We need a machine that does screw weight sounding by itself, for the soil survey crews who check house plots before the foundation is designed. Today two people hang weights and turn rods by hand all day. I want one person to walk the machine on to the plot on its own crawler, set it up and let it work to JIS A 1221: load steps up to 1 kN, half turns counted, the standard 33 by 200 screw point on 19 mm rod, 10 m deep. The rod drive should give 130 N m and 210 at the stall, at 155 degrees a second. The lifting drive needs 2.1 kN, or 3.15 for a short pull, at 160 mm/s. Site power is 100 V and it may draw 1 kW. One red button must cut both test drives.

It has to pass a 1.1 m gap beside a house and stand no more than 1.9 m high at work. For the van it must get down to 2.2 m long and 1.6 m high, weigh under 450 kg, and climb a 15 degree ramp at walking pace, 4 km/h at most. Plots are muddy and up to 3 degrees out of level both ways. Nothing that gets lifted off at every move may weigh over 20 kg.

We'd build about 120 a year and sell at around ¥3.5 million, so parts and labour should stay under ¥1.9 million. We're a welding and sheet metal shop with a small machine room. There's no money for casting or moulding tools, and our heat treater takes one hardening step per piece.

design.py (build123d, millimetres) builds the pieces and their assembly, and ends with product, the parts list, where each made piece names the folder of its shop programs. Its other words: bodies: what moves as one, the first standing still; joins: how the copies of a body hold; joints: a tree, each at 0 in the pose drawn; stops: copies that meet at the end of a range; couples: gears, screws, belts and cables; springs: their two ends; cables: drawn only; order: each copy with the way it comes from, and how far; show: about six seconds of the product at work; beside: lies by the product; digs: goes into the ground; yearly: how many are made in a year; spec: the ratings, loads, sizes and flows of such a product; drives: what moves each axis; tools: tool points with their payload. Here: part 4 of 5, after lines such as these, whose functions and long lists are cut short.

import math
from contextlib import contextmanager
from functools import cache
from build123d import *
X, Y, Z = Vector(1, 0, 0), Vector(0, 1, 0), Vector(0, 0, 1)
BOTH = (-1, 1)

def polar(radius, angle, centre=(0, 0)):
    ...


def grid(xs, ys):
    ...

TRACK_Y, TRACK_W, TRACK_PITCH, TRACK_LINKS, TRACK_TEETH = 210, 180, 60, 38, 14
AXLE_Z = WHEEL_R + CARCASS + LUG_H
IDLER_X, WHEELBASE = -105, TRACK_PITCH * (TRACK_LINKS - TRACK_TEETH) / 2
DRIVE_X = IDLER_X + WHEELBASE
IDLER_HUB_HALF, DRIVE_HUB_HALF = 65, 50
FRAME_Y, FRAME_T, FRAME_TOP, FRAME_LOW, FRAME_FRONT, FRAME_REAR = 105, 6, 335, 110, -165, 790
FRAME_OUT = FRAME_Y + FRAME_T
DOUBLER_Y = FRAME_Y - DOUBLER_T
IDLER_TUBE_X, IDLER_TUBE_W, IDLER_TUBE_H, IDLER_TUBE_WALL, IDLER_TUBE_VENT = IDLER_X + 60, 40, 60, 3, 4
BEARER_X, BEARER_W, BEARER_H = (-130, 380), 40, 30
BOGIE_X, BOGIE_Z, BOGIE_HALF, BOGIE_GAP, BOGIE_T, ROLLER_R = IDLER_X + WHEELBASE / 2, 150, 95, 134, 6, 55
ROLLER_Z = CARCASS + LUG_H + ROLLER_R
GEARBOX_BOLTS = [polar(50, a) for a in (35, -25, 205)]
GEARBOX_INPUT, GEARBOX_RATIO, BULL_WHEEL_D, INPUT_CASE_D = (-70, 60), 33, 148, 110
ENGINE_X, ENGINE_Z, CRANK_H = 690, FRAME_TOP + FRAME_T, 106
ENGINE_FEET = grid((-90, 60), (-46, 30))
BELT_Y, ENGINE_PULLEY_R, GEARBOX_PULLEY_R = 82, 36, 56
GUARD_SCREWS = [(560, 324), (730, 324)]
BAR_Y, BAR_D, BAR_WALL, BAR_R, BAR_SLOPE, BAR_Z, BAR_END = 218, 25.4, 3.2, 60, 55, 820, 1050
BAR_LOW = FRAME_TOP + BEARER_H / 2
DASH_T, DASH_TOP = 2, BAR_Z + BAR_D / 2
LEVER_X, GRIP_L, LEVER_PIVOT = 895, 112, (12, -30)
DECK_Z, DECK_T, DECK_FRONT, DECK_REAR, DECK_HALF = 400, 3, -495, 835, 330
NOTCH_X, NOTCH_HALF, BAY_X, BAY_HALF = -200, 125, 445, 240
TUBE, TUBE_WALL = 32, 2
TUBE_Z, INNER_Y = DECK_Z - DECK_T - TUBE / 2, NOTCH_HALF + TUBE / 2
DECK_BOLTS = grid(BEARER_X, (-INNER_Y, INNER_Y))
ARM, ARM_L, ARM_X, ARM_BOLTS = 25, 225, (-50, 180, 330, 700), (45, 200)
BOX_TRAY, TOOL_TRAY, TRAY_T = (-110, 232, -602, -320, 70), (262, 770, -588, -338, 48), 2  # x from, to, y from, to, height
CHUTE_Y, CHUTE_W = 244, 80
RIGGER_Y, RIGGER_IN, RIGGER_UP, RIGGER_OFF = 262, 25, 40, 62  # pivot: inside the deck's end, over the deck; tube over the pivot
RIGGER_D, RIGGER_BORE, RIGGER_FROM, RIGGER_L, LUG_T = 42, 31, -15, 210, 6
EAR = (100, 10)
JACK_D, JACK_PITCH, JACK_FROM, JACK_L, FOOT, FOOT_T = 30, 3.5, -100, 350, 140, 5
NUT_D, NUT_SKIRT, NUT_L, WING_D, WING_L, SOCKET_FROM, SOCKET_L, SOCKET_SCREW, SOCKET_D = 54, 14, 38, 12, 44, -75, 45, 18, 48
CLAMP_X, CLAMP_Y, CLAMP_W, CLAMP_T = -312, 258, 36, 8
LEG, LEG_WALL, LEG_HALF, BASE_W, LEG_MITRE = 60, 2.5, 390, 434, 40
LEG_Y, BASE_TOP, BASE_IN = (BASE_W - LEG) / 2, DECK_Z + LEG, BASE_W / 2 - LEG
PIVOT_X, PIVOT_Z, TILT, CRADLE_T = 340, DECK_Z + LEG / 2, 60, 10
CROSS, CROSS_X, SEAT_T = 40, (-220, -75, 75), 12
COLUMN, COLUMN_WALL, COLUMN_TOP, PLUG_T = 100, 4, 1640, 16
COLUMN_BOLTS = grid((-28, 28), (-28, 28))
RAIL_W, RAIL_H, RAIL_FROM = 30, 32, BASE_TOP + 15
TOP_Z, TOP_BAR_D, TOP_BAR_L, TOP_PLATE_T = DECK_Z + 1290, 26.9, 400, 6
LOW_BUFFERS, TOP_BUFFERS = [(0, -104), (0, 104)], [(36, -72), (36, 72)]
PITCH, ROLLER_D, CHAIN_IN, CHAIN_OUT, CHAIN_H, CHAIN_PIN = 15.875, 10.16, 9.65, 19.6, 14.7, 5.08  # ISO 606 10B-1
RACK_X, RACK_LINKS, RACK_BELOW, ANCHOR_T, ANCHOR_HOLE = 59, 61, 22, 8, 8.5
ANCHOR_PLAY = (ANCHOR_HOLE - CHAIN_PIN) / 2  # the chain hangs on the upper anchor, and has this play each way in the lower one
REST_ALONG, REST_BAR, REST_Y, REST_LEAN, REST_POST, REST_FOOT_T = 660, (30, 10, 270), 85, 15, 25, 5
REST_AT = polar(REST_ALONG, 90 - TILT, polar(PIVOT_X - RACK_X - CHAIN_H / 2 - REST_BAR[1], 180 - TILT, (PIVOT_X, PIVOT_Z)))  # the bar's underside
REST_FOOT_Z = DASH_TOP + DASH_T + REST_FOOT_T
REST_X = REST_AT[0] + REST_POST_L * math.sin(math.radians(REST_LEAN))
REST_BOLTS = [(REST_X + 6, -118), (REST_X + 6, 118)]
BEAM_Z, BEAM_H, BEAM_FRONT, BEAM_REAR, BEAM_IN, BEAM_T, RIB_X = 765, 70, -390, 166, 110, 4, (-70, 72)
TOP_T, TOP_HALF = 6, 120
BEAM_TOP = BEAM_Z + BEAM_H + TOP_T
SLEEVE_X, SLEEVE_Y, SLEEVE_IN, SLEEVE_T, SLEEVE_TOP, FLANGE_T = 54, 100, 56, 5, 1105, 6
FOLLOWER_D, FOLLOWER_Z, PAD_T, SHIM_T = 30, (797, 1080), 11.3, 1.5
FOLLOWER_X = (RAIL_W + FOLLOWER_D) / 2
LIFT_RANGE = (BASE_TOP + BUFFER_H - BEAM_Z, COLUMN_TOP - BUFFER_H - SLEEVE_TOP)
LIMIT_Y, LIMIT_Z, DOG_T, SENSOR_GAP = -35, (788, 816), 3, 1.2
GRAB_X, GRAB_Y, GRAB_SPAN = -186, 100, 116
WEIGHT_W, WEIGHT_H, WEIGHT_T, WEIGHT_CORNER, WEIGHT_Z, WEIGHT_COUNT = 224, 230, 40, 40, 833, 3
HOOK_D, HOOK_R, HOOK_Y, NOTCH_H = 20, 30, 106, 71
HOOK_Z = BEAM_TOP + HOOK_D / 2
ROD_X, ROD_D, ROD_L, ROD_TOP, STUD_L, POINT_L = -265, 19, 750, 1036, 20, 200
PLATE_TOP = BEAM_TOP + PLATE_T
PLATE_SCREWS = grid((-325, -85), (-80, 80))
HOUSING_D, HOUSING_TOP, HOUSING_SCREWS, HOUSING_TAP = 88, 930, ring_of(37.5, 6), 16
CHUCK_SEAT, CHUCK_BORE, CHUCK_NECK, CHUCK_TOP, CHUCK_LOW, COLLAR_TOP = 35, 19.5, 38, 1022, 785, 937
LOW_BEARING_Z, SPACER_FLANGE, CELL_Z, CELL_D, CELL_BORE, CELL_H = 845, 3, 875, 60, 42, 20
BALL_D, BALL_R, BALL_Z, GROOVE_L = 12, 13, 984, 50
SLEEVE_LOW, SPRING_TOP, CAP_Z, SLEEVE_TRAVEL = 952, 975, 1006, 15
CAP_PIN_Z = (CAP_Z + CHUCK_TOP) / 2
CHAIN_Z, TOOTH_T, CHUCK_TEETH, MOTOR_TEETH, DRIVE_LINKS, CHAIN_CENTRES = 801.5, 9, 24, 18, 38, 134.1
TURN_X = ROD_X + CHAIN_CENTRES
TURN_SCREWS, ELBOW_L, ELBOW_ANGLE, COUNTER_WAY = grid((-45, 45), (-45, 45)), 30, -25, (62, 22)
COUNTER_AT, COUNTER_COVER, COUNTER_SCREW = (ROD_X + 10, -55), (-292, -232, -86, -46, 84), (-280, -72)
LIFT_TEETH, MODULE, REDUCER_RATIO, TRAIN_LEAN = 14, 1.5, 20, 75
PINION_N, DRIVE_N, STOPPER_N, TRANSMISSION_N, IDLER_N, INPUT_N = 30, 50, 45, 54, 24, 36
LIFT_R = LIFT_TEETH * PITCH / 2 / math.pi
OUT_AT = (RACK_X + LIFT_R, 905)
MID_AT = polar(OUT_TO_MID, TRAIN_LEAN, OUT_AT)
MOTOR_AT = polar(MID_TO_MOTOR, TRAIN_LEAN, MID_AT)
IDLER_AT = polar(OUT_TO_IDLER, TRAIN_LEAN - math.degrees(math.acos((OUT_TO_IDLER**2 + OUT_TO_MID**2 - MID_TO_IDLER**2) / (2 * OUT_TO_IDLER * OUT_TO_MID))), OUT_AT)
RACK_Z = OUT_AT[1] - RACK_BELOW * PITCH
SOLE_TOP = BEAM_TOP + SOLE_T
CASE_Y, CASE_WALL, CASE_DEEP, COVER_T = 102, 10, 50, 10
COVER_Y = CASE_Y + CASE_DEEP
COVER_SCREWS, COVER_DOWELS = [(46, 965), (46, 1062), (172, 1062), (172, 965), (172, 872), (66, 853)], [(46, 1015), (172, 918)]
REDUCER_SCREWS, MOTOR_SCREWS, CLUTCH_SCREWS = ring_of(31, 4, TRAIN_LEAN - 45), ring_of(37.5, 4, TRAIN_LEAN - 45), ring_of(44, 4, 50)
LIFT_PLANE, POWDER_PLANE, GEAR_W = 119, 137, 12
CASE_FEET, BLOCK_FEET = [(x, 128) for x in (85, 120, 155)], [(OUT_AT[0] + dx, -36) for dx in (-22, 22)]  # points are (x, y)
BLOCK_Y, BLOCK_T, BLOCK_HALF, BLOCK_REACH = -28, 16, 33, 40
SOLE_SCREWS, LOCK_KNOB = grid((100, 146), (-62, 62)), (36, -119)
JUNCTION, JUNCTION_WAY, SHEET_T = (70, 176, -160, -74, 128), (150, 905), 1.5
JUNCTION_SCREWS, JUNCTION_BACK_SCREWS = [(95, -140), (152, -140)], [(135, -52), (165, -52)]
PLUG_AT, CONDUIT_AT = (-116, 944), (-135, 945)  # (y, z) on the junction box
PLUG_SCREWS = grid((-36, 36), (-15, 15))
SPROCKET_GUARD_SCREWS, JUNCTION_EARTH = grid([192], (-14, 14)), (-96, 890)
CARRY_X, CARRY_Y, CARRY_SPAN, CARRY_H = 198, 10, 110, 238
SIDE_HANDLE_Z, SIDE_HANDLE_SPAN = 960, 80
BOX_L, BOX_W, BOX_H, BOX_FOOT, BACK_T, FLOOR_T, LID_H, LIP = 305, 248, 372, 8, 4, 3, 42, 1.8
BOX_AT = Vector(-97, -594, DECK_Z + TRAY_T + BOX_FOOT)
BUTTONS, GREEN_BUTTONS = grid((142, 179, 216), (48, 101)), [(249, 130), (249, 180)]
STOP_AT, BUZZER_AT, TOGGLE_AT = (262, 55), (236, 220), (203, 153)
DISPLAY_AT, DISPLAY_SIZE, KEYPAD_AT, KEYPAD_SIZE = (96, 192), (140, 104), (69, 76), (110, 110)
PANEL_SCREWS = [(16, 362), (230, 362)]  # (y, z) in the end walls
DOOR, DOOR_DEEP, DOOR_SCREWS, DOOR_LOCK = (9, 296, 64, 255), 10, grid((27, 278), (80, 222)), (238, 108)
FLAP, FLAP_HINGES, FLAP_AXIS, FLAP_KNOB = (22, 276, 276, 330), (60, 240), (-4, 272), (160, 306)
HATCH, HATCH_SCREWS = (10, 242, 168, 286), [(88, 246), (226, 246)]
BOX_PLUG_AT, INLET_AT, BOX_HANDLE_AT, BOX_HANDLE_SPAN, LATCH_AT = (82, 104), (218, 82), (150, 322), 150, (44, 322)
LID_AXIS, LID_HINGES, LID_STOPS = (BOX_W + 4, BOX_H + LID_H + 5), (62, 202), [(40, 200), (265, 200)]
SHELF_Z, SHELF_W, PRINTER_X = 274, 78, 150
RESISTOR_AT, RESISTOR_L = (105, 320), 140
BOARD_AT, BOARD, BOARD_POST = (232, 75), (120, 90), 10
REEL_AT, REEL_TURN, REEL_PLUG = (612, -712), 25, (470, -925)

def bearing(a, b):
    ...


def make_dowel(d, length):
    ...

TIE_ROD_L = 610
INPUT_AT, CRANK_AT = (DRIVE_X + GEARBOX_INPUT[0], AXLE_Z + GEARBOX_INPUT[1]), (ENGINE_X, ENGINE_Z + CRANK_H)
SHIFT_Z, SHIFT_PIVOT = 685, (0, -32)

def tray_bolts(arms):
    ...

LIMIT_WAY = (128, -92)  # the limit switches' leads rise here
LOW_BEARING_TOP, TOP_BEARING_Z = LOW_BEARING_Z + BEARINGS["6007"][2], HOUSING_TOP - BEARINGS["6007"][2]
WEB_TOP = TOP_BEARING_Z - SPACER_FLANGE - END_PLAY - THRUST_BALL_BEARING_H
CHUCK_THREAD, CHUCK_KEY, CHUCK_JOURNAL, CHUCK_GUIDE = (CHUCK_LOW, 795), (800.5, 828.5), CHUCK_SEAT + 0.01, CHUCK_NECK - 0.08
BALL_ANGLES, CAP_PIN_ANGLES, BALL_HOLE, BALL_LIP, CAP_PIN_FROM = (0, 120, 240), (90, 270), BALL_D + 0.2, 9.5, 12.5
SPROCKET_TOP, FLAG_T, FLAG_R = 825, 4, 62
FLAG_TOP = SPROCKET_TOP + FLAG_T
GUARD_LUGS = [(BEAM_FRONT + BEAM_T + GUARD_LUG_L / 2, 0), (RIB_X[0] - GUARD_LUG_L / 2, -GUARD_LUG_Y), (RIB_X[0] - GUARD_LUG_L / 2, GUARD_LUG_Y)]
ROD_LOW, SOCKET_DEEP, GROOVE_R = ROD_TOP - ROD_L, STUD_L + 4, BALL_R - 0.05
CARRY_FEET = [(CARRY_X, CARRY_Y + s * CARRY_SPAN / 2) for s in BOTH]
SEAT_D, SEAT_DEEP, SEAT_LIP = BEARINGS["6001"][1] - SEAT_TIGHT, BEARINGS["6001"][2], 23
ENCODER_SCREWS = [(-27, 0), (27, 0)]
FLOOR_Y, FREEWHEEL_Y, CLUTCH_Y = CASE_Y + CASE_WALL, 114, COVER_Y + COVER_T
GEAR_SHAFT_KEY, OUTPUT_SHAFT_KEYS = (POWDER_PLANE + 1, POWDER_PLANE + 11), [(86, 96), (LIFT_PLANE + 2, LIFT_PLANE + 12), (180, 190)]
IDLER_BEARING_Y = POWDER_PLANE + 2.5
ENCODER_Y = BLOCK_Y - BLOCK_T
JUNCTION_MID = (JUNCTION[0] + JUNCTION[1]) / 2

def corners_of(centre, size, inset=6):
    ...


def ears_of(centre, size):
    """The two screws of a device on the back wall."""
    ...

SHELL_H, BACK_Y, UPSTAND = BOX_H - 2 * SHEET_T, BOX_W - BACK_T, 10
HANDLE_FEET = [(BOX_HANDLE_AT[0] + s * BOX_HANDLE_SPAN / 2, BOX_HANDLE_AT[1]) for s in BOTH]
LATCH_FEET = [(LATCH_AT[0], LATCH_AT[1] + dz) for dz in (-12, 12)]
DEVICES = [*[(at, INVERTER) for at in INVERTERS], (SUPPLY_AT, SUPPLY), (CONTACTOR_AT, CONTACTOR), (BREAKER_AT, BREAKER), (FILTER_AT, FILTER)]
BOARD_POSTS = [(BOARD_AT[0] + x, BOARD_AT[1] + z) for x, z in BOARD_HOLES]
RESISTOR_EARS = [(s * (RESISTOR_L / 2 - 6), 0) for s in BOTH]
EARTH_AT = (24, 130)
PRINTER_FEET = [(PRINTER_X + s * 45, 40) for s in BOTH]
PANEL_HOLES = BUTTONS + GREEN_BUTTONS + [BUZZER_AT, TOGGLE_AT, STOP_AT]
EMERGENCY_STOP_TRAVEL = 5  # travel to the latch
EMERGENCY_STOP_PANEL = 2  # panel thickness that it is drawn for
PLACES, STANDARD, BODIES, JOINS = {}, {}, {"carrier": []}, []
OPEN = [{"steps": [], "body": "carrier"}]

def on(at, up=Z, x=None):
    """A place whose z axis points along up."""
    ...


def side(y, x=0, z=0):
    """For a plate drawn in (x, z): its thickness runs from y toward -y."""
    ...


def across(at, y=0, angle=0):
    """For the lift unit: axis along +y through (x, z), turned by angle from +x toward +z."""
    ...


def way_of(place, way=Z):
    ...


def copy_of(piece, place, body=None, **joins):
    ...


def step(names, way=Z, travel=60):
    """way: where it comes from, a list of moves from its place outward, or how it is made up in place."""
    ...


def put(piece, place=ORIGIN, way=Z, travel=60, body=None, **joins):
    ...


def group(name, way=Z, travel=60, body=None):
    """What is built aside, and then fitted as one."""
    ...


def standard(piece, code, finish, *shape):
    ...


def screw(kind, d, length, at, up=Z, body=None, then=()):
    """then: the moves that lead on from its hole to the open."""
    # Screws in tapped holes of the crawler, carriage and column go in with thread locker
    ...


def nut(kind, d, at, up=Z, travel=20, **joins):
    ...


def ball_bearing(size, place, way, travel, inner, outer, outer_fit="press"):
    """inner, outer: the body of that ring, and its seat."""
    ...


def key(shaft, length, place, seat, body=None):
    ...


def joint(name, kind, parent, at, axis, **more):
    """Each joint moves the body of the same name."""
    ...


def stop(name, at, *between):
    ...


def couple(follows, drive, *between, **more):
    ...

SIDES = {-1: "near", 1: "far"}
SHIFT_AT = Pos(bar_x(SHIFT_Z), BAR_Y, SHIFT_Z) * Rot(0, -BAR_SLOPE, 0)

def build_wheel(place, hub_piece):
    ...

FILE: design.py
def build_crawler():
    with group("crawler frame"):
        plates = [put("Frame side", side(-FRAME_Y))]
        tube_half = TRACK_Y - BOGIE_GAP / 2 - BOGIE_T
        tube = put("Bogie tube", on((BOGIE_X, -tube_half, BOGIE_Z), Y), Y, weld=plates[0])
        doubler = put("Axle doubler", side(-DOUBLER_Y), Y, weld=plates[0])
        cross = put("Idler cross tube", on((IDLER_TUBE_X, 0, AXLE_Z), Z, Y), Y, weld=doubler)
        doubler = put("Axle doubler", side(FRAME_Y), Y, weld=cross)
        plates.append(put("Frame side", side(FRAME_OUT), Y, weld=[tube, doubler]))
        bearers = [put("Bearer", on((x, 0, BAR_LOW), Z, Y), weld=plates) for x in BEARER_X]
        for x, y in DECK_BOLTS:
            put("Bearer sleeve", Pos(x, y, FRAME_TOP), Z, 35, weld=bearers[BEARER_X.index(x)])
        put("Engine plate", Pos(ENGINE_X, 0, FRAME_TOP), weld=plates)
        feet = [put("Handlebar foot", on((BEARER_X[1] + BEARER_W / 2, s * BAR_Y, BAR_LOW), X), X, weld=bearers[1]) for s in BOTH]
        bars = [put("Handlebar", Pos(0, s * BAR_Y, 0), X, weld=foot) for s, foot in zip(BOTH, feet)]
        put("Dash panel", weld=bars)
        pair = step([copy_of("Shift bracket", SHIFT_AT, weld=bars[1]), copy_of("Shift lever", SHIFT_AT, "shift lever")], way_of(SHIFT_AT, -Z), 40)
        joint("shift lever", "hinge", "carrier", (SHIFT_AT * Pos(SHIFT_PIVOT[0], 0, SHIFT_PIVOT[1])).position, Y, range=[-30, 30], holds_by=pair)
        for s, plate in zip(BOTH, plates):
            put("Tension lug", on((IDLER_X + 45, s * FRAME_OUT, AXLE_Z), X, Y * s), Y * s, weld=plate)

    engine = Pos(ENGINE_X, 0, ENGINE_Z)
    with group("engine", [Z * 30, -X * 450, Z * 400]):
        step([*[copy_of(f"Engine {name}", engine) for name in ("block", "shroud", "starter grip", "tank", "air cleaner", "silencer")],
              copy_of("Engine tank cap", engine * Pos(-8, -56, 300)), copy_of("Engine shaft", across(CRANK_AT), "engine")])
        small = put("Clutch pulley", across(CRANK_AT, BELT_Y), Y, 40, "engine")
        screw("Set screw", 6, 8, (CRANK_AT[0], BELT_Y - 13.5, CRANK_AT[1] - 18), -Z, "engine")
    for x, y in ENGINE_FEET:
        screw("Hex bolt", 8, 20, (ENGINE_X + x, y, FRAME_TOP), -Z)
    with group("gearbox", -Z, 260):
        outputs = [copy_of("Gearbox output", on((DRIVE_X, 0, AXLE_Z), Y * s), f"{SIDES[s]} track") for s in BOTH]
        _, shaft, *_ = step([copy_of("Gearbox case", Pos(DRIVE_X, 0, AXLE_Z)), copy_of("Gearbox input", across(INPUT_AT), "gearbox input"), *outputs])
        big = put("Gearbox pulley", across(INPUT_AT, BELT_Y), Y, 40, "gearbox input")
        screw("Set screw", 6, 8, (INPUT_AT[0], BELT_Y - 13.5, INPUT_AT[1] - 18), -Z, "gearbox input")
    belt = put("V belt", across(INPUT_AT, BELT_Y, bearing(INPUT_AT, CRANK_AT)), "wound")  # the endless belt is laid over both pulleys, and the engine slid back
    put("Belt guard", way=Y)
    for x, z in GUARD_SCREWS:
        screw("Hex bolt", 6, 10, (x, FRAME_OUT + TRAY_T, z), Y)
    joint("gearbox input", "hinge", "carrier", (INPUT_AT[0], 0, INPUT_AT[1]), Y)
    joint("engine", "hinge", "carrier", (CRANK_AT[0], 0, CRANK_AT[1]), Y)
    couple("gearbox input", "far track", shaft, outputs[1], ratio=GEARBOX_RATIO, unit=True)
    couple("near track", "gearbox input", outputs[0], shaft, ratio=1 / GEARBOX_RATIO, unit=True)  # in forward gear with both steering clutches engaged
    couple("engine", "gearbox input", small, big, belt=belt)  # with the centrifugal clutch engaged

    put("Bogie rod", on((BOGIE_X, TIE_ROD_L / 2, BOGIE_Z), Y), Y, TIE_ROD_L)
    for s in BOTH:
        out, name = Y * s, SIDES[s]
        for x, z in GEARBOX_BOLTS:
            screw("Hex bolt", 10, 16, (DRIVE_X + x, s * FRAME_OUT, AXLE_Z + z), out)
        axle = put("Stub axle", on((IDLER_X, s * FRAME_OUT, AXLE_Z), out), out)
        nut("Lock nut", 20, (IDLER_X, s * DOUBLER_Y, AXLE_Z), -out, 36)
        nut("Thin nut", 10, (IDLER_X + 55, s * (FRAME_OUT + 16), AXLE_Z), X)
        screw("Hex bolt", 10, 50, (IDLER_X + 70, s * (FRAME_OUT + 16), AXLE_Z), X)
        idler, drive = (on((x, s * TRACK_Y, AXLE_Z), out) for x in (IDLER_X, DRIVE_X))
        with group(f"{name} idler wheel", out, 150, f"{name} idler"):
            hub, idler_rim = build_wheel(idler, "Idler hub")
            for way, z in ((-1, -IDLER_HUB_HALF), (1, IDLER_HUB_HALF - 15)):
                ball_bearing("6205", idler * Pos(0, 0, z), out * way, 20, ("carrier", axle), (f"{name} idler", hub))
        put("Axle circlip", idler * Pos(0, 0, IDLER_HUB_HALF), out, 10)
        with group(f"{name} drive wheel", out, 110, f"{name} track"):
            _, drive_rim = build_wheel(drive, "Drive hub")
        put("Hub washer", drive, out, body=f"{name} track")
        screw("Hex bolt", 10, 25, (DRIVE_X, s * (TRACK_Y + 2.5), AXLE_Z), out, f"{name} track")
        with group(f"{name} bogie", out, 200):  # the tie rod clamps it; it rocks only against that friction
            inner_y, outer_y = (s * (TRACK_Y + k * (BOGIE_GAP / 2 + BOGIE_T)) for k in BOTH)
            put("Bogie plate", side(inner_y + BOGIE_T * (s > 0), BOGIE_X, BOGIE_Z))
            for k, end in ((-1, "front"), (1, "rear")):
                place = on((BOGIE_X + k * BOGIE_HALF, s * TRACK_Y, ROLLER_Z), out)
                step([copy_of("Roller axle", place), copy_of("Roller shell", place, f"{name} {end} roller")], out)
                screw("Hex bolt", 10, 25, (BOGIE_X + k * BOGIE_HALF, inner_y, ROLLER_Z), -out)
                joint(f"{name} {end} roller", "hinge", "carrier", place.position, Y)
            put("Bogie spacer", on((BOGIE_X, s * (TRACK_Y - BOGIE_GAP / 2), BOGIE_Z), out), out)
            put("Bogie plate", side(outer_y + BOGIE_T * (s < 0), BOGIE_X, BOGIE_Z), out)
            for k in BOTH:
                screw("Hex bolt", 10, 25, (BOGIE_X + k * BOGIE_HALF, outer_y, ROLLER_Z), out)
        nut("Lock nut", 16, (BOGIE_X, outer_y, BOGIE_Z), out, 30)
        track = put("Track", Pos(DRIVE_X, s * TRACK_Y, AXLE_Z), "wound")
        joint(f"{name} track", "hinge", "carrier", drive.position, Y)
        joint(f"{name} idler", "hinge", "carrier", idler.position, Y)
        couple(f"{name} idler", f"{name} track", idler_rim, drive_rim, belt=track)

        lever = Pos(LEVER_X, s * BAR_Y, BAR_Z)
        step([copy_of("Lever bracket", lever, clamp=bars[s > 0]), copy_of("Lever blade", lever, f"{name} lever")], X, 200)
        put("Grip", on((BAR_END + 4 - GRIP_L, s * BAR_Y, BAR_Z), X), X, GRIP_L, press=bars[s > 0])
        joint(f"{name} lever", "hinge", "carrier", lever.position + Vector(LEVER_PIVOT[0], 0, LEVER_PIVOT[1]), -Y, range=[0, 15], holds_by="hand")


def build_outrigger_mounts(place, plate, end_tube):
    def flat(y):
        return place * side(y)

    post = put("Socket post", flat(LUG_T / 2), weld=plate)
    put("Jack socket", place * on((SOCKET_FROM, 0, RIGGER_OFF), X, Z), weld=post)
    for y in (-LUG_T / 2 - 0.4, 1.5 * LUG_T + 0.4):
        put("Pivot lug", flat(y), weld=plate)
    put("Lock lug", flat(LUG_T / 2 + 10.5), -Z, weld=end_tube)
    return post


def turns(mm, pitch=JACK_PITCH):
    return round(360 * mm / pitch)


JACK_CLEAR, JACK_OFF, LOCK_TRAVEL = 88, 322, 7  # the jack leaves its socket, and its nut
JACK_HOME = JACK_FROM + JACK_L - (RIGGER_FROM + RIGGER_L + NUT_L - NUT_SKIRT)
RIGGER_POSE = {"front near": (0, 32, 90, 0), "front far": (0, 20, 0, 0), "rear near": (0, 0, 0, 35), "rear far": (90, JACK_CLEAR, 0, 0)}


def build_outrigger(name, mount, post):
    swing, drawn, nut_turn, foot_turn = RIGGER_POSE[name]
    place = mount * Rot(0, swing, 0)
    out, left = way_of(place, X), way_of(place, Y)
    axis = place * on((0, 0, RIGGER_OFF), X, Z)
    seat = axis * Pos(0, 0, RIGGER_FROM + RIGGER_L) * Rot(0, 0, nut_turn)
    with group(f"{name} tube", way_of(mount, X), 120, f"{name} outrigger"):
        tube = put("Outrigger tube", axis * Pos(0, 0, RIGGER_FROM))
        fin, ear = (put(piece, place * side(LUG_T / 2), way_of(place, -Z), weld=tube) for piece in ("Outrigger fin", "Outrigger ear"))
        with group(f"{name} winged nut", out, 30, f"{name} nut"):
            jack_nut = put("Jack nut", seat)
            for s in BOTH:
                put("Nut wing", seat * on((s * NUT_D / 2, 0, 2), X * s), way_of(seat, X * s), weld=jack_nut)
        dog = screw("Set screw", 6, 8, (seat * Pos(0, 27.3, -7)).position, way_of(seat, Y), f"{name} nut")
        JOINS.append([dog, jack_nut, "glue"])  # it runs free in the tube's groove, and thread locker keeps it there
        with group(f"{name} jack and foot", out, JACK_L, f"{name} jack"):
            jack = put("Jack screw", axis * Pos(0, 0, JACK_FROM + drawn))
            foot = put("Jack foot", axis * Pos(0, 0, JACK_FROM + drawn + JACK_L) * Rot(0, 0, foot_turn), out, weld=jack)
    screw("Hex bolt", 12, 35, (mount * Pos(0, -1.5 * LUG_T - 0.4, 0)).position, -left, then=[Z * 150 if swing else out * 100])
    nut("Lock nut", 12, (mount * Pos(0, 1.5 * LUG_T + 0.4, 0)).position, left)
    tip = mount * Pos(SOCKET_FROM + SOCKET_SCREW, 0, RIGGER_OFF + JACK_D / 2)
    wing = put("Wing screw", tip * Pos(0, 0, 16), Z, 10, f"{name} wing screw")
    plunger = mount * on((EAR[1], LUG_T / 2 + 10.5, -EAR[0]), Y)
    locked = LOCK_TRAVEL * swing / 90
    pin = copy_of("Plunger pin", plunger * Pos(0, 0, -locked), f"{name} lock")
    step([copy_of("Plunger body", plunger), pin], left, 25)
    loosened = {f"{name} wing screw": 360}
    clear = {f"{name} lock": -locked} if swing else {**loosened, **jack_out(name, JACK_CLEAR)}
    stowed = {**clear, f"{name} outrigger": -swing} if swing else {}
    joint(f"{name} wing screw", "screw", "carrier", tip.position, Z, pitch=1.25, range=[0, turns(10, 1.25)], comes_out=True)
    joint(f"{name} outrigger", "hinge", "carrier", mount.position, left, range=[-swing, 90 - swing], after=clear, holds_by=[pin, ear] if swing else [wing, jack])
    joint(f"{name} nut", "hinge", f"{name} outrigger", seat.position, out)
    joint(f"{name} jack", "screw", f"{name} nut", seat.position, out, pitch=JACK_PITCH, range=[-turns(drawn + JACK_HOME), turns(JACK_OFF - drawn)], after={**loosened, **stowed}, comes_out=True)
    joint(f"{name} lock", "slide", "carrier", plunger.position, -left, range=[-locked, LOCK_TRAVEL - locked], after={} if swing else {**clear, f"{name} outrigger": 90})
    stop(f"{name} jack", -turns(drawn + JACK_HOME), foot, jack_nut)
    stop(f"{name} outrigger", -swing, tube, post)
    stop(f"{name} outrigger", 90 - swing, fin, "Deck plate-1")


def jack_out(name, mm):
    """The nut turns, and the jack runs through it without turning."""
    angle = turns(mm - RIGGER_POSE[name][1])
    return {f"{name} jack": angle, f"{name} nut": -angle}


CORNERS = {f"{end} {SIDES[s]}": Pos(x, s * RIGGER_Y, DECK_Z + RIGGER_UP) * Rot(0, 0, turn) for end, x, turn in (("front", DECK_FRONT + RIGGER_IN, 180), ("rear", DECK_REAR - RIGGER_IN, 0)) for s in BOTH}


def build_deck():
    mounts = {}
    with group("deck", Z, 600):
        plate = put("Deck plate", Pos(0, 0, DECK_Z - DECK_T))
        cross = put("Deck cross tube", on((BAY_X - TUBE / 2, 0, TUBE_Z), Z, Y), -Z, weld=plate)
        notch = put("Deck notch tube", on((NOTCH_X + TUBE / 2, 0, TUBE_Z), Z, Y), -Z, weld=plate)
        for s in BOTH:
            rail = put("Deck side bar", on((0, s * (DECK_HALF - TUBE / 2), TUBE_Z), Z * s), -Z, weld=[plate, cross])
            inner = put("Deck inner tube", on((0, s * INNER_Y, TUBE_Z), Z * s), -Z, weld=[plate, cross, notch])
            for x in BEARER_X:
                put("Deck sleeve", Pos(x, s * INNER_Y, TUBE_Z - TUBE / 2), -Z, 40, weld=inner)
            ends = {"front": put("Deck front tube", on((DECK_FRONT + TUBE / 2, 0, TUBE_Z), Z * s, Y * s), -Z, weld=[plate, rail, inner]),
                    "rear": put("Deck rear tube", on((DECK_REAR - TUBE / 2, 0, TUBE_Z), Z * s, Y * s), -Z, weld=[plate, rail])}
            for end, x in (("front", DECK_FRONT + 55), ("rear", DECK_REAR - 55)):
                corner = f"{end} {SIDES[s]}"
                mounts[corner] = build_outrigger_mounts(CORNERS[corner], plate, ends[end])
                put("Tie plate", side(s * DECK_HALF + LUG_T * (s > 0), x, DECK_Z), Y * s, weld=rail)
            put("Clamp backing", Pos(CLAMP_X, 0, DECK_Z - DECK_T - LUG_T) * Rot(0, 0, 90 - 90 * s), -Z, weld=[plate, rail, inner])
            put("Tie loop", on((DECK_FRONT + 85, s * (DECK_HALF - 10), TUBE_Z - TUBE / 2), -Z), -Z, weld=rail)
            put("Cradle lug", side(s * (BASE_IN - 1 - CRADLE_T / 2) + CRADLE_T / 2, PIVOT_X, PIVOT_Z), weld=plate)
            put("Tapped cradle lug", side(s * (BASE_W / 2 + 1 + CRADLE_T / 2) + CRADLE_T / 2, PIVOT_X, PIVOT_Z), weld=plate)
        for x in ARM_X:
            arm = put("Tray arm", on((x, -DECK_HALF, DECK_Z - ARM / 2), Z, -Y), -Y, weld="Deck side bar-1")
            for spot in tray_bolts([x]):
                put("Arm sleeve", Pos(*spot, DECK_Z - ARM), Z, 30, weld=arm)
        put("Weight rail", Pos(-58, DECK_HALF - 12, DECK_Z), weld=plate)
        inner = put("Chute side", side(CHUTE_Y, 0, DECK_Z), weld=plate)
        strips = [put(name, Pos(0, CHUTE_Y + CHUTE_W, DECK_Z), Y, 100, weld=inner) for name in ("Chute back", "Chute front")]
        put("Chute side", side(CHUTE_Y + CHUTE_W + TRAY_T, 0, DECK_Z), Y, weld=[plate, *strips])
    for x, y in DECK_BOLTS:
        screw("Hex bolt", 10, 55, (x, y, DECK_Z))
    for name, arms in (("Box tray", ARM_X[:2]), ("Tool tray", ARM_X[2:])):
        put(name, Pos(0, 0, DECK_Z))
        for x, y in tray_bolts(arms):
            screw("Hex bolt", 6, 35, (x, y, DECK_Z + TRAY_T))
            nut("Lock nut", 6, (x, y, DECK_Z - ARM), -Z)
    for corner, place in CORNERS.items():
        build_outrigger(corner, place, mounts[corner])

    with group("column rest"):
        foot = put("Rest foot", Pos(0, 0, REST_FOOT_Z - REST_FOOT_T))
        lean = Vector(-math.sin(math.radians(REST_LEAN)), 0, math.cos(math.radians(REST_LEAN)))
        posts = [put("Rest post", on((REST_X, s * REST_Y, REST_FOOT_Z), -Y, lean), weld=foot) for s in BOTH]
        put("Rest rung", on(Vector(REST_X, REST_POST / 2 - REST_Y, REST_FOOT_Z) + lean * 45, Y), X, weld=posts)
        bar = Pos(REST_AT[0], 0, REST_AT[1]) * Rot(0, TILT - 90, 0)
        rest = put("Rest bar", bar, weld=posts)
    for x, y in REST_BOLTS:
        screw("Hex bolt", 6, 16, (x, y, REST_FOOT_Z))
        nut("Lock nut", 6, (x, y, DASH_TOP), -Z)
    put("Wing screw", bar * Pos(0, -118, REST_BAR[1]), way_of(bar), 20)  # it holds a strap over the column for travel
    return rest


def meshed(at, count, mate_at, mate_count, mate_angle):
    """The angle at which a gear's teeth fall into its mate's gaps."""
    line = bearing(mate_at, at)
    return line + 180 - (0.5 - (line - mate_angle) * mate_count / 360) * 360 / count


def build_chuck_unit():
    rod = Pos(ROD_X, 0, 0)
    plate = put("Chuck plate", Pos(0, 0, BEAM_TOP))
    shaft = "Chuck shaft-1"
    with group("chuck"):
        housing = put("Chuck housing", rod)
        for way, seat, z in ((Z, WEB_TOP, TOP_BEARING_Z), (-Z, CELL_Z, LOW_BEARING_TOP)):
            if way == -Z:
                put("Load cell", rod * Pos(0, 0, CELL_Z), -Z)
            face = on((ROD_X, 0, seat), way)
            cage = f"{'upper' if way == Z else 'lower'} thrust balls"
            step([copy_of(f"Thrust ball bearing {name}", face, body) for name, body in (("housing washer", "lift"), ("balls", cage), ("shaft washer", "chuck"))], way, 40)
            joint(cage, "hinge", "lift", face.position, -Z)  # it runs at half the chuck's speed
            put("Bearing spacer", on((ROD_X, 0, z), -way), way, 50, "chuck")
            ball_bearing("6007", on((ROD_X, 0, z), way), way, 20, ("chuck", shaft), ("lift", housing))  # the outer ring is a push fit, and leaves all thrust to the load cell
        put("Chuck shaft", rod, Z, 150, "chuck")
    for x, y in HOUSING_SCREWS:
        screw("Cap screw", 6, 20, (ROD_X + x, y, BEAM_TOP), -Z)
    motor = Pos(TURN_X, 0, PLATE_TOP)
    _, motor_shaft = step([copy_of("Turning motor", motor), copy_of("Turning motor shaft", motor, "turning motor")], Z, 70)
    for x, y in TURN_SCREWS:
        screw("Cap screw", 8, 20, (TURN_X + x, y, BEAM_TOP), -Z)
    put("Proximity switch", Pos(*COUNTER_AT, FLAG_TOP + SENSOR_GAP), Z, 45)
    nut("Sensor nut", 12, (*COUNTER_AT, PLATE_TOP))
    put("Cover post", Pos(*COUNTER_SCREW, PLATE_TOP))
    put("Counter cover", on((0, COUNTER_COVER[2], PLATE_TOP), Y), Z, 90)
    put("Small grommet", on((COUNTER_COVER[1], COUNTER_COVER[2] + COUNTER_WAY[1], PLATE_TOP + COUNTER_WAY[0]), -X), X, 10)
    screw("Cap screw", 5, 90, (*COUNTER_SCREW, PLATE_TOP + COUNTER_COVER[4]))
    with group("freewheel sprocket", -Z, 40, "turning motor"):
        small = put("Motor sprocket", Pos(TURN_X, 0, CHAIN_Z))
        for k, way in ((0, -Z), (1, Z)):
            put("Turning freewheel", Pos(TURN_X, 0, CHAIN_Z - TOOTH_T / 2 + 15 * k), way, 20, press=small)
    put("Hub washer", on((TURN_X, 0, CHAIN_Z - TOOTH_T / 2), -Z), -Z, body="turning motor")
    screw("Hex bolt", 10, 20, (TURN_X, 0, CHAIN_Z - TOOTH_T / 2 - 2.5), -Z, "turning motor")
    OPEN[-1]["body"] = "chuck"
    put("Sprocket spacer", rod * Pos(0, 0, FLAG_TOP), -Z, 70)
    key(CHUCK_SEAT, round(CHUCK_KEY[1] - CHUCK_KEY[0]), rod * Pos(0, 0, CHUCK_KEY[0]), shaft)
    put("Counter flag", rod * Pos(0, 0, SPROCKET_TOP), -Z)
    big = put("Chuck sprocket", rod * Pos(0, 0, CHAIN_Z), -Z)
    put("Chuck nut", rod * Pos(0, 0, CHAIN_Z - TOOTH_T / 2 - 8), -Z, 20)
    chain = put("Drive chain", rod * Pos(0, 0, CHAIN_Z), "wound", body="lift")  # closed by a connecting link
    spring = put("Chuck spring", rod * Pos(0, 0, COLLAR_TOP), Z, 100)
    for angle in BALL_ANGLES:
        put("Chuck ball", rod * Pos(*polar(BALL_R - 0.04, angle), BALL_Z), Vector(polar(1, angle)), 14)
    sleeve = put("Chuck sleeve", rod, Z, 120, "chuck sleeve")
    cap = put("Chuck cap", rod, Z, 60)
    for angle in CAP_PIN_ANGLES:
        way = Vector(polar(1, angle))
        put(standard("Cap pin", "ISO2338 6x12", "steel", make_dowel, 6, 12), on(Vector(ROD_X, 0, CAP_PIN_Z) + way * CAP_PIN_FROM, way), way, 18)
    put("Cap ring", rod * Pos(0, 0, CAP_PIN_Z), Z, 50, press=cap)  # stretched 3%, it keeps the pins in
    joint("chuck", "hinge", "lift", (ROD_X, 0, BALL_Z), -Z)
    joint("turning motor", "hinge", "lift", (TURN_X, 0, CHAIN_Z), -Z)
    joint("chuck sleeve", "slide", "chuck", (ROD_X, 0, BALL_Z), -Z, range=[0, SLEEVE_TRAVEL])
    couple("turning motor", "chuck", small, big, belt=chain)  # with the freewheels locked; they let the sinking point spin ahead
    stop("chuck sleeve", 0, sleeve, cap)
    stop("chuck sleeve", SLEEVE_TRAVEL, sleeve, shaft)


def fit_plug(place, wall, then=()):
    """A rectangular connector on a wall of that thickness, screwed from inside."""
    out = way_of(place)
    base = put("Plug base", place, out, 15)
    for x, y in PLUG_SCREWS:
        screw("Pan screw", 4, 8, (place * Pos(x, y, -wall)).position, -out, then=then)
    return base


def fit_panel_device(piece, place, wall=SHEET_T):
    name = put(piece, place, way_of(place), 45)
    put("Panel nut", place * Pos(0, 0, -wall - 5), -way_of(place), 40)
    return name


LIFT_PLUG = on((JUNCTION[1], *PLUG_AT), X)


def build_lift_unit():
    flat = across((0, 0), CASE_Y)
    out_turn = 0
    stopper_turn = meshed(MID_AT, STOPPER_N, OUT_AT, TRANSMISSION_N, out_turn)
    pinion_turn = meshed(MOTOR_AT, PINION_N, MID_AT, DRIVE_N, 0)
    idler_turn = meshed(IDLER_AT, IDLER_N, MID_AT, DRIVE_N, 0)
    input_turn = meshed(OUT_AT, INPUT_N, IDLER_AT, IDLER_N, idler_turn)
    out, mid = across(OUT_AT), across(MID_AT)

    put("Lift sole", Pos(0, 0, BEAM_TOP))
    with group("junction box"):
        box = put("Junction box", across((0, 0), JUNCTION[2]))
        inside = JUNCTION[2] + SHEET_T
        for x, y in JUNCTION_SCREWS:
            nut("Clinch nut", 5, (x, y, SOLE_TOP + SHEET_T), Z, 5, press=box)
        fit_plug(LIFT_PLUG, SHEET_T)
        fit_panel_device("Round connector", on((JUNCTION[0], *CONDUIT_AT), -X))
        screw("Pan screw", 4, 8, (JUNCTION[0], *JUNCTION_EARTH), -X)
        put("Earth tag", on((JUNCTION[0] + SHEET_T, *JUNCTION_EARTH), X, -Y), X, 10)
        nut("Nut", 4, (JUNCTION[0] + SHEET_T + 0.8, *JUNCTION_EARTH), X, 10)
        put("Side handle", on((JUNCTION_MID, JUNCTION[2], SIDE_HANDLE_Z), -Y), -Y)
        put("Terminal strip", on((JUNCTION_MID, inside, 885), Y), Y, 100)
        for s in BOTH:
            screw("Pan screw", 4, 10, (JUNCTION_MID + s * SIDE_HANDLE_SPAN / 2, inside, SIDE_HANDLE_Z), Y)
            screw("Pan screw", 3, 8, (JUNCTION_MID + s * 32, JUNCTION[2], 885), -Y)
    for x, y in JUNCTION_SCREWS:
        screw("Cap screw", 5, 12, (x, y, BEAM_TOP), -Z)
    put("Junction back", way=Y)
    put("Large grommet", across(JUNCTION_WAY, JUNCTION[3]), Y, 10)
    for x, y in JUNCTION_BACK_SCREWS:
        screw("Pan screw", 4, 6, (x, y, SOLE_TOP + SHEET_T))

    with group("lift drive", X, 200):
        case = put("Gear case", flat)
        ball_bearing("6001", mid * Pos(0, 0, FLOOR_Y - SEAT_DEEP), Y, 60, ("gear shaft", "Gear shaft-1"), ("lift", case))
        step([copy_of("Lift motor", side(CASE_Y, *MOTOR_AT)), copy_of("Lift motor shaft", across(MOTOR_AT, 0, pinion_turn), "lift motor")], -Y)
        for x, z in MOTOR_SCREWS:
            screw("Cap screw", 6, 20, (MOTOR_AT[0] + x, FLOOR_Y, MOTOR_AT[1] + z), Y)
        _, sun, reducer_shaft = step([copy_of("Reducer case", out), copy_of("Reducer sun", out, "output shaft"), copy_of("Reducer shaft", out, "lift sprocket")], -Y, 30)
        for x, z in REDUCER_SCREWS:
            screw("Cap screw", 5, 20, (OUT_AT[0] + x, FLOOR_Y, OUT_AT[1] + z), Y)
        keys = [out * Pos(0, 0, z) for z, _ in OUTPUT_SHAFT_KEYS]
        # Gear and bearing are pressed on with the shaft's bare end on the anvil. The case is warmed to 90 C, and the outer ring then slides into its seat.
        with group("output shaft, gear and bearing", Y, 130, "output shaft"):
            shaft = put("Output shaft", out)
            key(12, 10, keys[1], shaft)
            transmission = put("Transmission gear", across(OUT_AT, LIFT_PLANE, out_turn), Y, 90, press=shaft)
            ball_bearing("6001", out * Pos(0, 0, FLOOR_Y - SEAT_DEEP), -Y, 35, ("output shaft", shaft), ("lift", case))
            key(12, 10, keys[0], shaft)
        with group("gear shaft and gears", Y, 70, "gear shaft"):
            gear_shaft = put("Gear shaft", mid)
            key(12, 10, mid * Pos(0, 0, GEAR_SHAFT_KEY[0]), gear_shaft)
            drive = put("Drive gear", across(MID_AT, POWDER_PLANE), Y, 30, press=gear_shaft)
            with group("stopper gear and freewheels", -Y, 40):
                stopper = put("Stopper gear", across(MID_AT, FREEWHEEL_Y, stopper_turn))
                for k, way in ((0, -Y), (1, Y)):
                    put("Lift freewheel", mid * Pos(0, 0, FREEWHEEL_Y + 10 * k), way, 15, press=[stopper, gear_shaft])
        pinion = put("Motor pinion", across(MOTOR_AT, POWDER_PLANE, pinion_turn), Y, 30, "lift motor", press="Lift motor shaft-1")
        key(12, 10, keys[2], shaft, "output shaft")
        for x, z in COVER_DOWELS:
            put(standard("Cover dowel", "ISO2338 4x14", "steel", make_dowel, 4, 14), on((x, COVER_Y - 7, z), Y), Y, 15, press=case)
        with group("gear cover and powder clutch", Y, 80):
            cover = put("Gear cover", across((0, 0), COVER_Y))
            ball_bearing("6001", mid * Pos(0, 0, COVER_Y), -Y, 15, ("gear shaft", gear_shaft), ("lift", cover))
            pin = put("Idler pin", across(IDLER_AT), -Y, 15, press=cover)
            with group("idler and bearing", -Y, 20):
                idler = put("Idler gear", across(IDLER_AT, POWDER_PLANE, idler_turn), body="idler gear")
                ball_bearing("608", across(IDLER_AT, IDLER_BEARING_Y), -Y, 15, ("lift", pin), ("idler gear", idler), "glue")
            put("Idler clip", across(IDLER_AT, IDLER_BEARING_Y - 0.7), -X, 8)
            _, hub, _ = step([copy_of("Powder clutch", out), copy_of("Powder input", across(OUT_AT, 0, input_turn), "clutch input"), copy_of("Powder output", out, "output shaft")], Y, 40)
            for x, z in CLUTCH_SCREWS:
                screw("Cap screw", 5, 14, (OUT_AT[0] + x, CLUTCH_Y + 5, OUT_AT[1] + z), Y)
            clutch_gear = put("Input gear", across(OUT_AT, POWDER_PLANE, input_turn), -Y, 20, "clutch input", press=hub)
        for x, z in COVER_SCREWS:
            screw("Cap screw", 4, 20, (x, CLUTCH_Y, z), Y)
        sprocket = put("Lift sprocket", out, -Y, 80, "lift sprocket")
        screw("Set screw", 6, 10, (OUT_AT[0], -16, OUT_AT[1] - 20), -Z, "lift sprocket")
        with group("bearing block", -Y, 45):
            holder = put("Bearing block", across(OUT_AT, ENCODER_Y))
            ball_bearing("6004", across(OUT_AT, BLOCK_Y - 12), Y, 15, ("lift sprocket", reducer_shaft), ("lift", holder))
        step([copy_of("Encoder case", across(OUT_AT, ENCODER_Y)), copy_of("Encoder hub", across(OUT_AT, ENCODER_Y), "lift sprocket")], -Y, 30)
        screw("Set screw", 3, 3, (OUT_AT[0] + 7, ENCODER_Y - 22, OUT_AT[1]), X, "lift sprocket")
        for x, z in ENCODER_SCREWS:
            screw("Cap screw", 4, 12, (OUT_AT[0] + x, ENCODER_Y - 2, OUT_AT[1] + z), -Y)
    for x, y in CASE_FEET + BLOCK_FEET:
        screw("Sunk screw", 6, 16, (x, y, BEAM_TOP), -Z)
    put("Sprocket guard", way=X, travel=150)
    for x, y in SPROCKET_GUARD_SCREWS:
        screw("Pan screw", 4, 6, (x, y, SOLE_TOP + SHEET_T))
    put("Carry handle", on((CARRY_X, CARRY_Y, SOLE_TOP), Z, Y), X)
    for x, y in CARRY_FEET:
        screw("Cap screw", 8, 20, (x, y, BEAM_TOP), -Z)

    for name, at in (("lift sprocket", OUT_AT), ("output shaft", OUT_AT), ("gear shaft", MID_AT), ("lift motor", MOTOR_AT), ("idler gear", IDLER_AT), ("clutch input", OUT_AT)):
        joint(name, "hinge", "lift", (at[0], 0, at[1]), Y)
    # The train is coupled as it runs when lifting. The freewheels overrun when the rod carries the carriage,
    # and the powder clutch then slips against the output shaft to hold back part of the weight
    couple("lift sprocket", "lift", sprocket, "Rack chain-1", ratio=-math.degrees(1 / LIFT_R))
    couple("output shaft", "lift sprocket", sun, reducer_shaft, ratio=REDUCER_RATIO, unit=True)
    couple("gear shaft", "output shaft", stopper, transmission, ratio=-TRANSMISSION_N / STOPPER_N)
    couple("lift motor", "gear shaft", pinion, drive, ratio=-DRIVE_N / PINION_N)
    couple("idler gear", "gear shaft", idler, drive, ratio=-DRIVE_N / IDLER_N)
    couple("clutch input", "idler gear", clutch_gear, idler, ratio=-IDLER_N / INPUT_N)

def build_carriage():
    top = put("Beam top", Pos(0, 0, BEAM_TOP - TOP_T))
    channels = [put("Sleeve channel", Rot(0, 0, turn), Z, 90, weld=top) for turn in (180, 0)]
    front = put("Sleeve front", on((-SLEEVE_X - BEAM_T, 0, 0), X), -X, weld=[top, *channels])
    put("Sleeve flange", Pos(0, 0, SLEEVE_TOP - FLANGE_T), weld=[front, *channels])
    ribs = [put("Beam rib", on((x, 0, 0), X), -Z, weld=top) for x in (BEAM_FRONT, RIB_X[0], BEAM_REAR - BEAM_T)]
    ribs.append(put("Sensor rib", on((RIB_X[1], 0, 0), X), -Z, weld=top))
    for k, spot in enumerate(GUARD_LUGS):
        put("Guard lug", Pos(*spot, BEAM_Z + SHEET_T) * Rot(0, 0, 180 * (k > 0)), -Z, weld=ribs[k > 0])
    for s in BOTH:
        put("Beam side", side(s * BEAM_IN + BEAM_T * (s > 0)), Y * s, weld=[top, *ribs])
        put("Weight arm", Pos(0, s * HOOK_Y, 0), weld=top)
    for s in BOTH:
        for z in FOLLOWER_Z:
            face = s * (SLEEVE_Y - SLEEVE_T - SHIM_T - PAD_T)
            put("Pad shim", on((0, face + s * PAD_T, z), Y * s), -Y * s, 40)
            put("Guide pad", on((0, face, z), Y * s), -Y * s, 40)
            for k in BOTH:
                place = on((k * FOLLOWER_X, face, z), Y * s)
                step([copy_of("Follower stud", place), copy_of("Follower roller", place)], [-Y * s * 58, Z * (60 if z > BEAM_TOP else -60)])  # the roller turns on its stud
                nut("Thin nut", 12, (k * FOLLOWER_X, s * SLEEVE_Y, z), Y * s)
        put("Grab handle", Pos(GRAB_X, s * GRAB_Y, BEAM_TOP))
        for k in BOTH:
            screw("Cap screw", 6, 16, (GRAB_X + k * GRAB_SPAN / 2, s * GRAB_Y, BEAM_TOP - TOP_T), -Z)
    for z in LIMIT_Z[::-1]:
        put("Proximity switch", on((COLUMN / 2 + DOG_T + SENSOR_GAP, LIMIT_Y, z), X), [X * 25, -Z * 70])
        nut("Sensor nut", 12, (RIB_X[1] + BEAM_T, LIMIT_Y, z), X, 32)
    put("Chain guard", Pos(0, 0, BEAM_Z), -Z)
    for x, y in GUARD_LUGS:
        screw("Pan screw", 5, 8, (x, y, BEAM_Z), -Z)


PARKED = -70  # the carriage's place for tilting; the weights come off first, to lighten it


def build_tester(rest):
    with group("tester", Z, 200, "tilt"):
        with group("base"):
            seat = put("Column seat", Pos(0, 0, BASE_TOP - SEAT_T))
            members = [put("Cross member", on((x, 0, BASE_TOP - CROSS / 2), Z, Y), X * (x / abs(x)), weld=seat) for x in CROSS_X[1:]]
            legs = [put("Leg", side(-LEG_Y, 0, PIVOT_Z), -Y, weld=[seat, *members])]
            members.append(put("Cross member", on((CROSS_X[0], 0, BASE_TOP - CROSS / 2), Z, Y), Y, weld=legs[0]))
            legs.append(put("Leg", side(LEG_Y, 0, PIVOT_Z), Y, weld=[seat, *members]))
            put("Rod guide", Pos(0, 0, BASE_TOP - CROSS + 8), -X, weld=members[2])
        with group("column"):
            column = put("Column", on((0, 0, 0), -X, Z))
            put("Column plug", Pos(0, 0, BASE_TOP), -Z, 20, weld=column)
            put("Column plug", Pos(0, 0, COLUMN_TOP - PLUG_T), Z, 20, weld=column)
            for s in BOTH:
                put("Rail", Pos(0, s * (COLUMN + RAIL_H) / 2, 0), Y * s, weld=column)
            put("Chain anchor", across((RACK_X, RACK_Z + ANCHOR_PLAY), -ANCHOR_T / 2), X, weld=column)
            put("Chain anchor", side(ANCHOR_T / 2, RACK_X, RACK_Z + RACK_LINKS * PITCH), X, weld=column)
            for z in (LIMIT_Z[0] + LIFT_RANGE[0] - 6, LIMIT_Z[1] + LIFT_RANGE[1] + 6):
                put("Limit dog", on((COLUMN / 2, LIMIT_Y + 2, z), X), X, weld=column)
            put("Chain bed", on((COLUMN / 2, 0, 0), X), X, weld=column)
            put("Rack chain", side(0, RACK_X, RACK_Z), "threaded")  # each end is pinned by a connecting link
        for x, y in COLUMN_BOLTS:
            screw("Hex bolt", 12, 30, (x, y, BASE_TOP - SEAT_T), -Z)
        low = [put("Buffer", Pos(x, y, BASE_TOP), Z, 10) for x, y in LOW_BUFFERS]
        with group("carriage", Z, 900, "lift"):
            build_carriage()
        with group("top handle"):
            plate = put("Top plate", Pos(0, 0, COLUMN_TOP))
            posts = [put("Top post", on((0, s * 62, COLUMN_TOP + TOP_PLATE_T), -X, Z), weld=plate) for s in BOTH]
            bar = put("Top bar", on((0, -TOP_BAR_L / 2, TOP_Z - TOP_BAR_D / 2), Y), weld=posts)
            for s in BOTH:
                put("Top bar plug", on((0, s * TOP_BAR_L / 2, TOP_Z - TOP_BAR_D / 2), Y * s), Y * s, 20, press=bar)
            high = [put("Buffer", on((x, y, COLUMN_TOP), -Z), -Z, 10) for x, y in TOP_BUFFERS]
        for x, y in COLUMN_BOLTS:
            screw("Cap screw", 12, 25, (x, y, COLUMN_TOP + TOP_PLATE_T))
        with group("lift unit", X, 220, "lift"):
            build_lift_unit()
        for x, y in SOLE_SCREWS:
            screw("Cap screw", 6, 12, (x, y, BEAM_TOP - TOP_T), -Z, "lift", [-Z * 100, X * 100])
        put("Cable bush", Pos(*LIMIT_WAY, BEAM_TOP - TOP_T), -Z, 20, "lift", press="Beam top-1")
        put("Lock knob", Pos(*LOCK_KNOB, SOLE_TOP), Z, 15, "lift")
        with group("chuck unit", [Z * 100, -X * 20, Z * 560], body="lift"):
            build_chuck_unit()
        for x, y in PLATE_SCREWS:
            screw("Cap screw", 6, 14, (x, y, PLATE_TOP), Z, "lift")
        put("Rod", Pos(ROD_X, 0, 0), Z, ROD_L, "chuck")  # it slides 50 in its grooves before the balls push it down
        OPEN[-1]["steps"][-1]["aside"] = {"Chuck sleeve-1": [0, 0, -SLEEVE_TRAVEL], **{f"Chuck ball-{k + 1}": [*polar(3, angle), 0] for k, angle in enumerate(BALL_ANGLES)}}
        put("Knocking cap", Pos(ROD_X, 0, ROD_TOP), Z, 30, "chuck")
        put("Screw point", Pos(ROD_X, 0, ROD_LOW), -Z, 25, "chuck")
    released = {"lift": PARKED}
    for s in BOTH:
        name = SIDES[s]
        put("Pivot screw", on((PIVOT_X, s * (BASE_IN - 1 - CRADLE_T), PIVOT_Z), -Y * s), -Y * s, 90)
        place = on((CLAMP_X, s * CLAMP_Y, DECK_Z), Z, -Y * s)
        clamp = put("Leg clamp", place, body=f"{name} clamp")
        screw("Hex bolt", 12, 35, (CLAMP_X, s * CLAMP_Y, DECK_Z + CLAMP_T + 0.1))
        nut("Lock nut", 12, (CLAMP_X, s * CLAMP_Y, DECK_Z - DECK_T - LUG_T), -Z)
        eye = put("Eye screw", place * Pos(CLAMP_Y - LEG_Y, 0, LEG + 16), Z, 15, f"{name} eye screw")
        joint(f"{name} clamp", "hinge", "carrier", place.position, Z * s, after={f"{name} eye screw": 720}, holds_by=[eye, legs[s > 0]])
        joint(f"{name} eye screw", "screw", f"{name} clamp", (CLAMP_X, s * LEG_Y, BASE_TOP), Z, pitch=1.25, range=[0, turns(13, 1.25)], comes_out=True)
        released |= {f"{name} eye screw": 720, f"{name} clamp": -120}
    joint("tilt", "hinge", "carrier", (PIVOT_X, 0, PIVOT_Z), Y, range=[0, TILT], after=released)
    joint("lift", "slide", "tilt", (0, 0, BEAM_Z), Z, range=list(LIFT_RANGE))
    stop("tilt", 0, legs[0], "Deck plate-1")
    stop("tilt", TILT, "Rack chain-1", rest)
    stop("lift", LIFT_RANGE[0], "Sleeve channel-1", low[0])
    stop("lift", LIFT_RANGE[1], "Sleeve flange-1", high[0])
    for k in range(WEIGHT_COUNT):
        x = BEAM_FRONT - (k + 1) * (WEIGHT_T + 0.1)
        with group(f"weight {k + 1}", [Z * 49, -X * 220], body="lift"):
            weight = put("Weight", on((x, 0, WEIGHT_Z), X), rests=["Weight arm-1", "Weight arm-2"])
            for s in BOTH:
                middle = HOOK_Z + (HOOK_D - NOTCH_H) / 2
                put("Weight bail", on((x + WEIGHT_T / 2, s * WEIGHT_W / 2, middle), Y * s, Z), Y * s, weld=weight)


def in_box(x, y, z):
    return BOX_AT + Vector(x, y, z)


def on_back(spot, off=0):
    return on(in_box(spot[0], BACK_Y - off, spot[1]), -Y)


BOX_PLUG = on(in_box(0, *BOX_PLUG_AT), -X)


def build_control_box():
    box = Pos(BOX_AT)
    ends = ((0, -X), (BOX_L, X))
    with group("control box", Z, 120):
        shell = put("Box shell", box)
        for x, z in DOOR_SCREWS:
            nut("Clinch nut", 5, in_box(x, SHEET_T, z), Y, 5, press=shell)
        for y, z in HATCH_SCREWS:
            nut("Clinch nut", 5, in_box(SHEET_T, y, z), X, 5, press=shell)
        floor = put("Box floor", box, -Z, weld=shell)
        put("Box shelf", box * Pos(0, 0, SHELF_Z), Y, 300, weld=shell)
        back = put("Box back", box * side(BOX_W), Y, weld=[shell, floor])
        with group("flap", -Y, body="flap"):
            flap = put("Box flap", box * side(0))
            for x in FLAP_HINGES:
                place = box * on((x, *FLAP_AXIS), -X, Y)
                step([copy_of("Flap hinge leaf", place, weld=flap), copy_of("Flap hinge base", place, "carrier", weld=shell)], -Y)
        hinge = Pos(in_box(0, *LID_AXIS))
        swung = hinge * Rot(90, 0, 0)
        with group("lid", Y, body="lid"):
            lid = put("Box lid", swung * on((0, -LID_AXIS[0], -5), -Z))
            for x in LID_HINGES:
                step([copy_of("Lid hinge leaf", swung * Pos(x, 0, 0), weld=lid), copy_of("Lid hinge strap", hinge * Pos(x, 0, 0), "carrier", weld=back)], -Y)
            for x, way in ends:
                put("Latch keeper", swung * on((x + way.X * LIP, LATCH_AT[0] - LID_AXIS[0], -34), way, Y * way.X), way, weld=lid)
        pads = [put("Lid stop", on(in_box(x, BOX_W, z), -Y), [X * (60 if x > BOX_L / 2 else -60)], glue=back) for x, z in LID_STOPS]
        for x, y in grid((22, BOX_L - 22), (22, BOX_W - 22)):
            put("Box foot", box * Pos(x, y, 0), -Z, 10, glue=floor, rests="Box tray-1")
        put("Flap knob", on(in_box(FLAP_KNOB[0], -SHEET_T, FLAP_KNOB[1]), -Y), -Y, body="flap")
        screw("Pan screw", 4, 8, in_box(FLAP_KNOB[0], 0, FLAP_KNOB[1]), Y, "flap")
        for x, way in ends:
            inside = x - way.X * SHEET_T
            for y, z in PANEL_SCREWS:
                nut("Clinch nut", 4, in_box(inside, y, z), -way, 5, press=shell)
            put("Box handle", on(in_box(x, *BOX_HANDLE_AT), way), way)
            put("Lid latch", on(in_box(x, *LATCH_AT), way, Y * way.X), way)
            put("Handle backing", box * on((inside - FLOOR_T * (x > 0), 0, 0), X), -way, 20)
            for y, z in HANDLE_FEET:
                screw("Cap screw", 6, 16, in_box(inside - way.X * FLOOR_T, y, z), -way)
            for y, z in LATCH_FEET:
                screw("Pan screw", 3, 6, in_box(inside, y, z), -way)
        put("Box hatch", box * on((-SHEET_T, 0, 0), X), -X)
        for y, z in HATCH_SCREWS:
            screw("Cap screw", 5, 8, in_box(-SHEET_T, y, z), -X)
        via_door = [X * 100, Z * 30, -Y * 150]
        base = fit_plug(BOX_PLUG, SHEET_T, via_door)
        put("Plug cover", on(in_box(0, BOX_PLUG_AT[0], BOX_PLUG_AT[1] + 32), -X, -Y), -X)
        for y in (-25, 25):
            screw("Pan screw", 3, 8, in_box(SHEET_T, BOX_PLUG_AT[0] + y, BOX_PLUG_AT[1] + 32), X, then=via_door)
        fit_panel_device("Power inlet", on(in_box(0, *INLET_AT), -X))
        put("Earth tag", on_back(EARTH_AT), -Y, 20)
        screw("Pan screw", 4, 5, on_back(EARTH_AT, 0.8).position, -Y)
        for spot in BOARD_POSTS:
            put("Board post", on_back(spot), -Y, 10)
        for piece, (at, size) in list(zip(("Inverter", "Inverter", "Power supply", "Contactor", "Breaker", "Noise filter"), DEVICES))[::-1]:
            blocks = [copy_of(f"{piece} terminals", on_back(at) * Rot(0, 0, turn)) for turn in {"Power supply": [0], "Noise filter": [0, 180]}.get(piece, [])]
            step([copy_of(piece, on_back(at)), *blocks], [-Y * 22, Z * 380])
            for spot in ears_of(at, size):
                screw("Pan screw", 4, 8, on_back(spot, 4).position, -Y, then=[-Y * 135, Z * 400])
        put("Braking resistor", on_back(RESISTOR_AT), [-Y * 22, Z * 120])
        for x, _ in RESISTOR_EARS:
            screw("Pan screw", 4, 8, on_back((RESISTOR_AT[0] + x, RESISTOR_AT[1]), 4).position, -Y, then=[-Y * 20, Z * 120])
        put("Main board", on_back(BOARD_AT, BOARD_POST), [-Y * 140, -X * 60, Z * 70, -Y * 150])  # through the door
        for x, z in BOARD_POSTS:
            screw("Pan screw", 3, 6, on_back((x, z), BOARD_POST + 1.6).position, -Y, then=[-Y * 140, Vector(BOX_L / 2 - x, 0, BOX_H / 2 - z), -Y * 150])
        put("Printer", box * Pos(PRINTER_X, PRINTER_FEET[0][1], SHELF_Z + FLOOR_T), Z, 110)
        for x, y in PRINTER_FEET:
            screw("Pan screw", 4, 10, in_box(x, y, SHELF_Z), -Z, then=[-Z * 40, -Y * 100])
        with group("panel", Z, 70):
            put("Box panel", on(in_box(0, 0, BOX_H), -Z))
            for names, at, size in ((("Display bezel", "Display glass"), DISPLAY_AT, DISPLAY_SIZE), (("Keypad bezel", "Keypad keys"), KEYPAD_AT, KEYPAD_SIZE)):
                step([copy_of(name, box * Pos(*at, BOX_H)) for name in names], Z, 35)
                for x, y in corners_of(at, size):
                    screw("Pan screw", 3, 6, in_box(x, y, BOX_H - SHEET_T), -Z)
            JOINS.append(["Display glass-1", "Display bezel-1", "glue"])
            for piece, at in zip(["Push button"] * len(BUTTONS) + ["Green button"] * len(GREEN_BUTTONS) + ["Buzzer", "Mode switch"], PANEL_HOLES):
                fit_panel_device(piece, box * Pos(*at, BOX_H))
            button = box * Pos(*STOP_AT, BOX_H)
            step([copy_of("Emergency stop body", button), copy_of("Emergency stop head", button, "stop button")], Z, 20)
            put("Emergency stop nut", button * Pos(0, 0, EMERGENCY_STOP_PANEL - SHEET_T), -Z, 15)
            put("Emergency stop contacts", button, -Z, 15)
        for x, way in ends:
            for y, z in PANEL_SCREWS:
                screw("Pan screw", 4, 8, in_box(x + way.X * LIP, y, z), way)
        with group("door", -Y):
            door = put("Box door", box * across((0, 0), -DOOR_DEEP))
            for spot in DOOR_SCREWS:
                put("Door boss", box * across(spot, SHEET_T - DOOR_DEEP), Y, 15, weld=door)
            put("Door key switch", on(in_box(DOOR_LOCK[0], -DOOR_DEEP, DOOR_LOCK[1]), -Y), -Y, 20)
            nut("Thin nut", 12, in_box(DOOR_LOCK[0], SHEET_T - DOOR_DEEP, DOOR_LOCK[1]), Y)
        for x, z in DOOR_SCREWS:
            screw("Pan screw", 5, 16, in_box(x, -DOOR_DEEP, z), -Y)
    put("Plug hood", BOX_PLUG, -X, 25, snap=base)
    put("Plug hood", LIFT_PLUG, X, 25, "lift", snap="Plug base-1")
    joint("lid", "hinge", "carrier", hinge.position, X, range=[0, 270], after={"lift": LIFT_RANGE[1]}, holds_by="hand")  # the loose mains cord is lifted off the box first
    joint("flap", "hinge", "carrier", in_box(0, *FLAP_AXIS), X, range=[0, 90], holds_by=["Flap hinge leaf-1", "Flap hinge base-1"])
    joint("stop button", "slide", "carrier", button.position, -Z, range=[0, EMERGENCY_STOP_TRAVEL], holds_by="hand")  # it latches down until it is twisted
    stop("lid", 0, lid, pads[0])
    stop("lid", 270, lid, "Box panel-1")


build_crawler()
build_tester(build_deck())
build_control_box()
REEL_PARTS = step([copy_of(f"Reel {name}", Pos(*REEL_AT, 0) * Rot(0, 0, REEL_TURN)) for name in ("stand", "drum", "coil", "face")])
put("Mains plug", on((*REEL_PLUG, 14), X))
REEL_SOCKET = Pos(*polar(56, REEL_TURN + 50, REEL_AT), 189 + 15) * Rot(0, 0, REEL_TURN)
put("Mains plug", REEL_SOCKET, Z, 25, press=REEL_PARTS[-1])

# ================================================================ cables
WIRE_COLOURS = {"L": "black plastic", "N": "white plastic", "PE": "green plastic", "24 V": "red plastic", "0 V": "blue plastic", "signal": "grey plastic"}
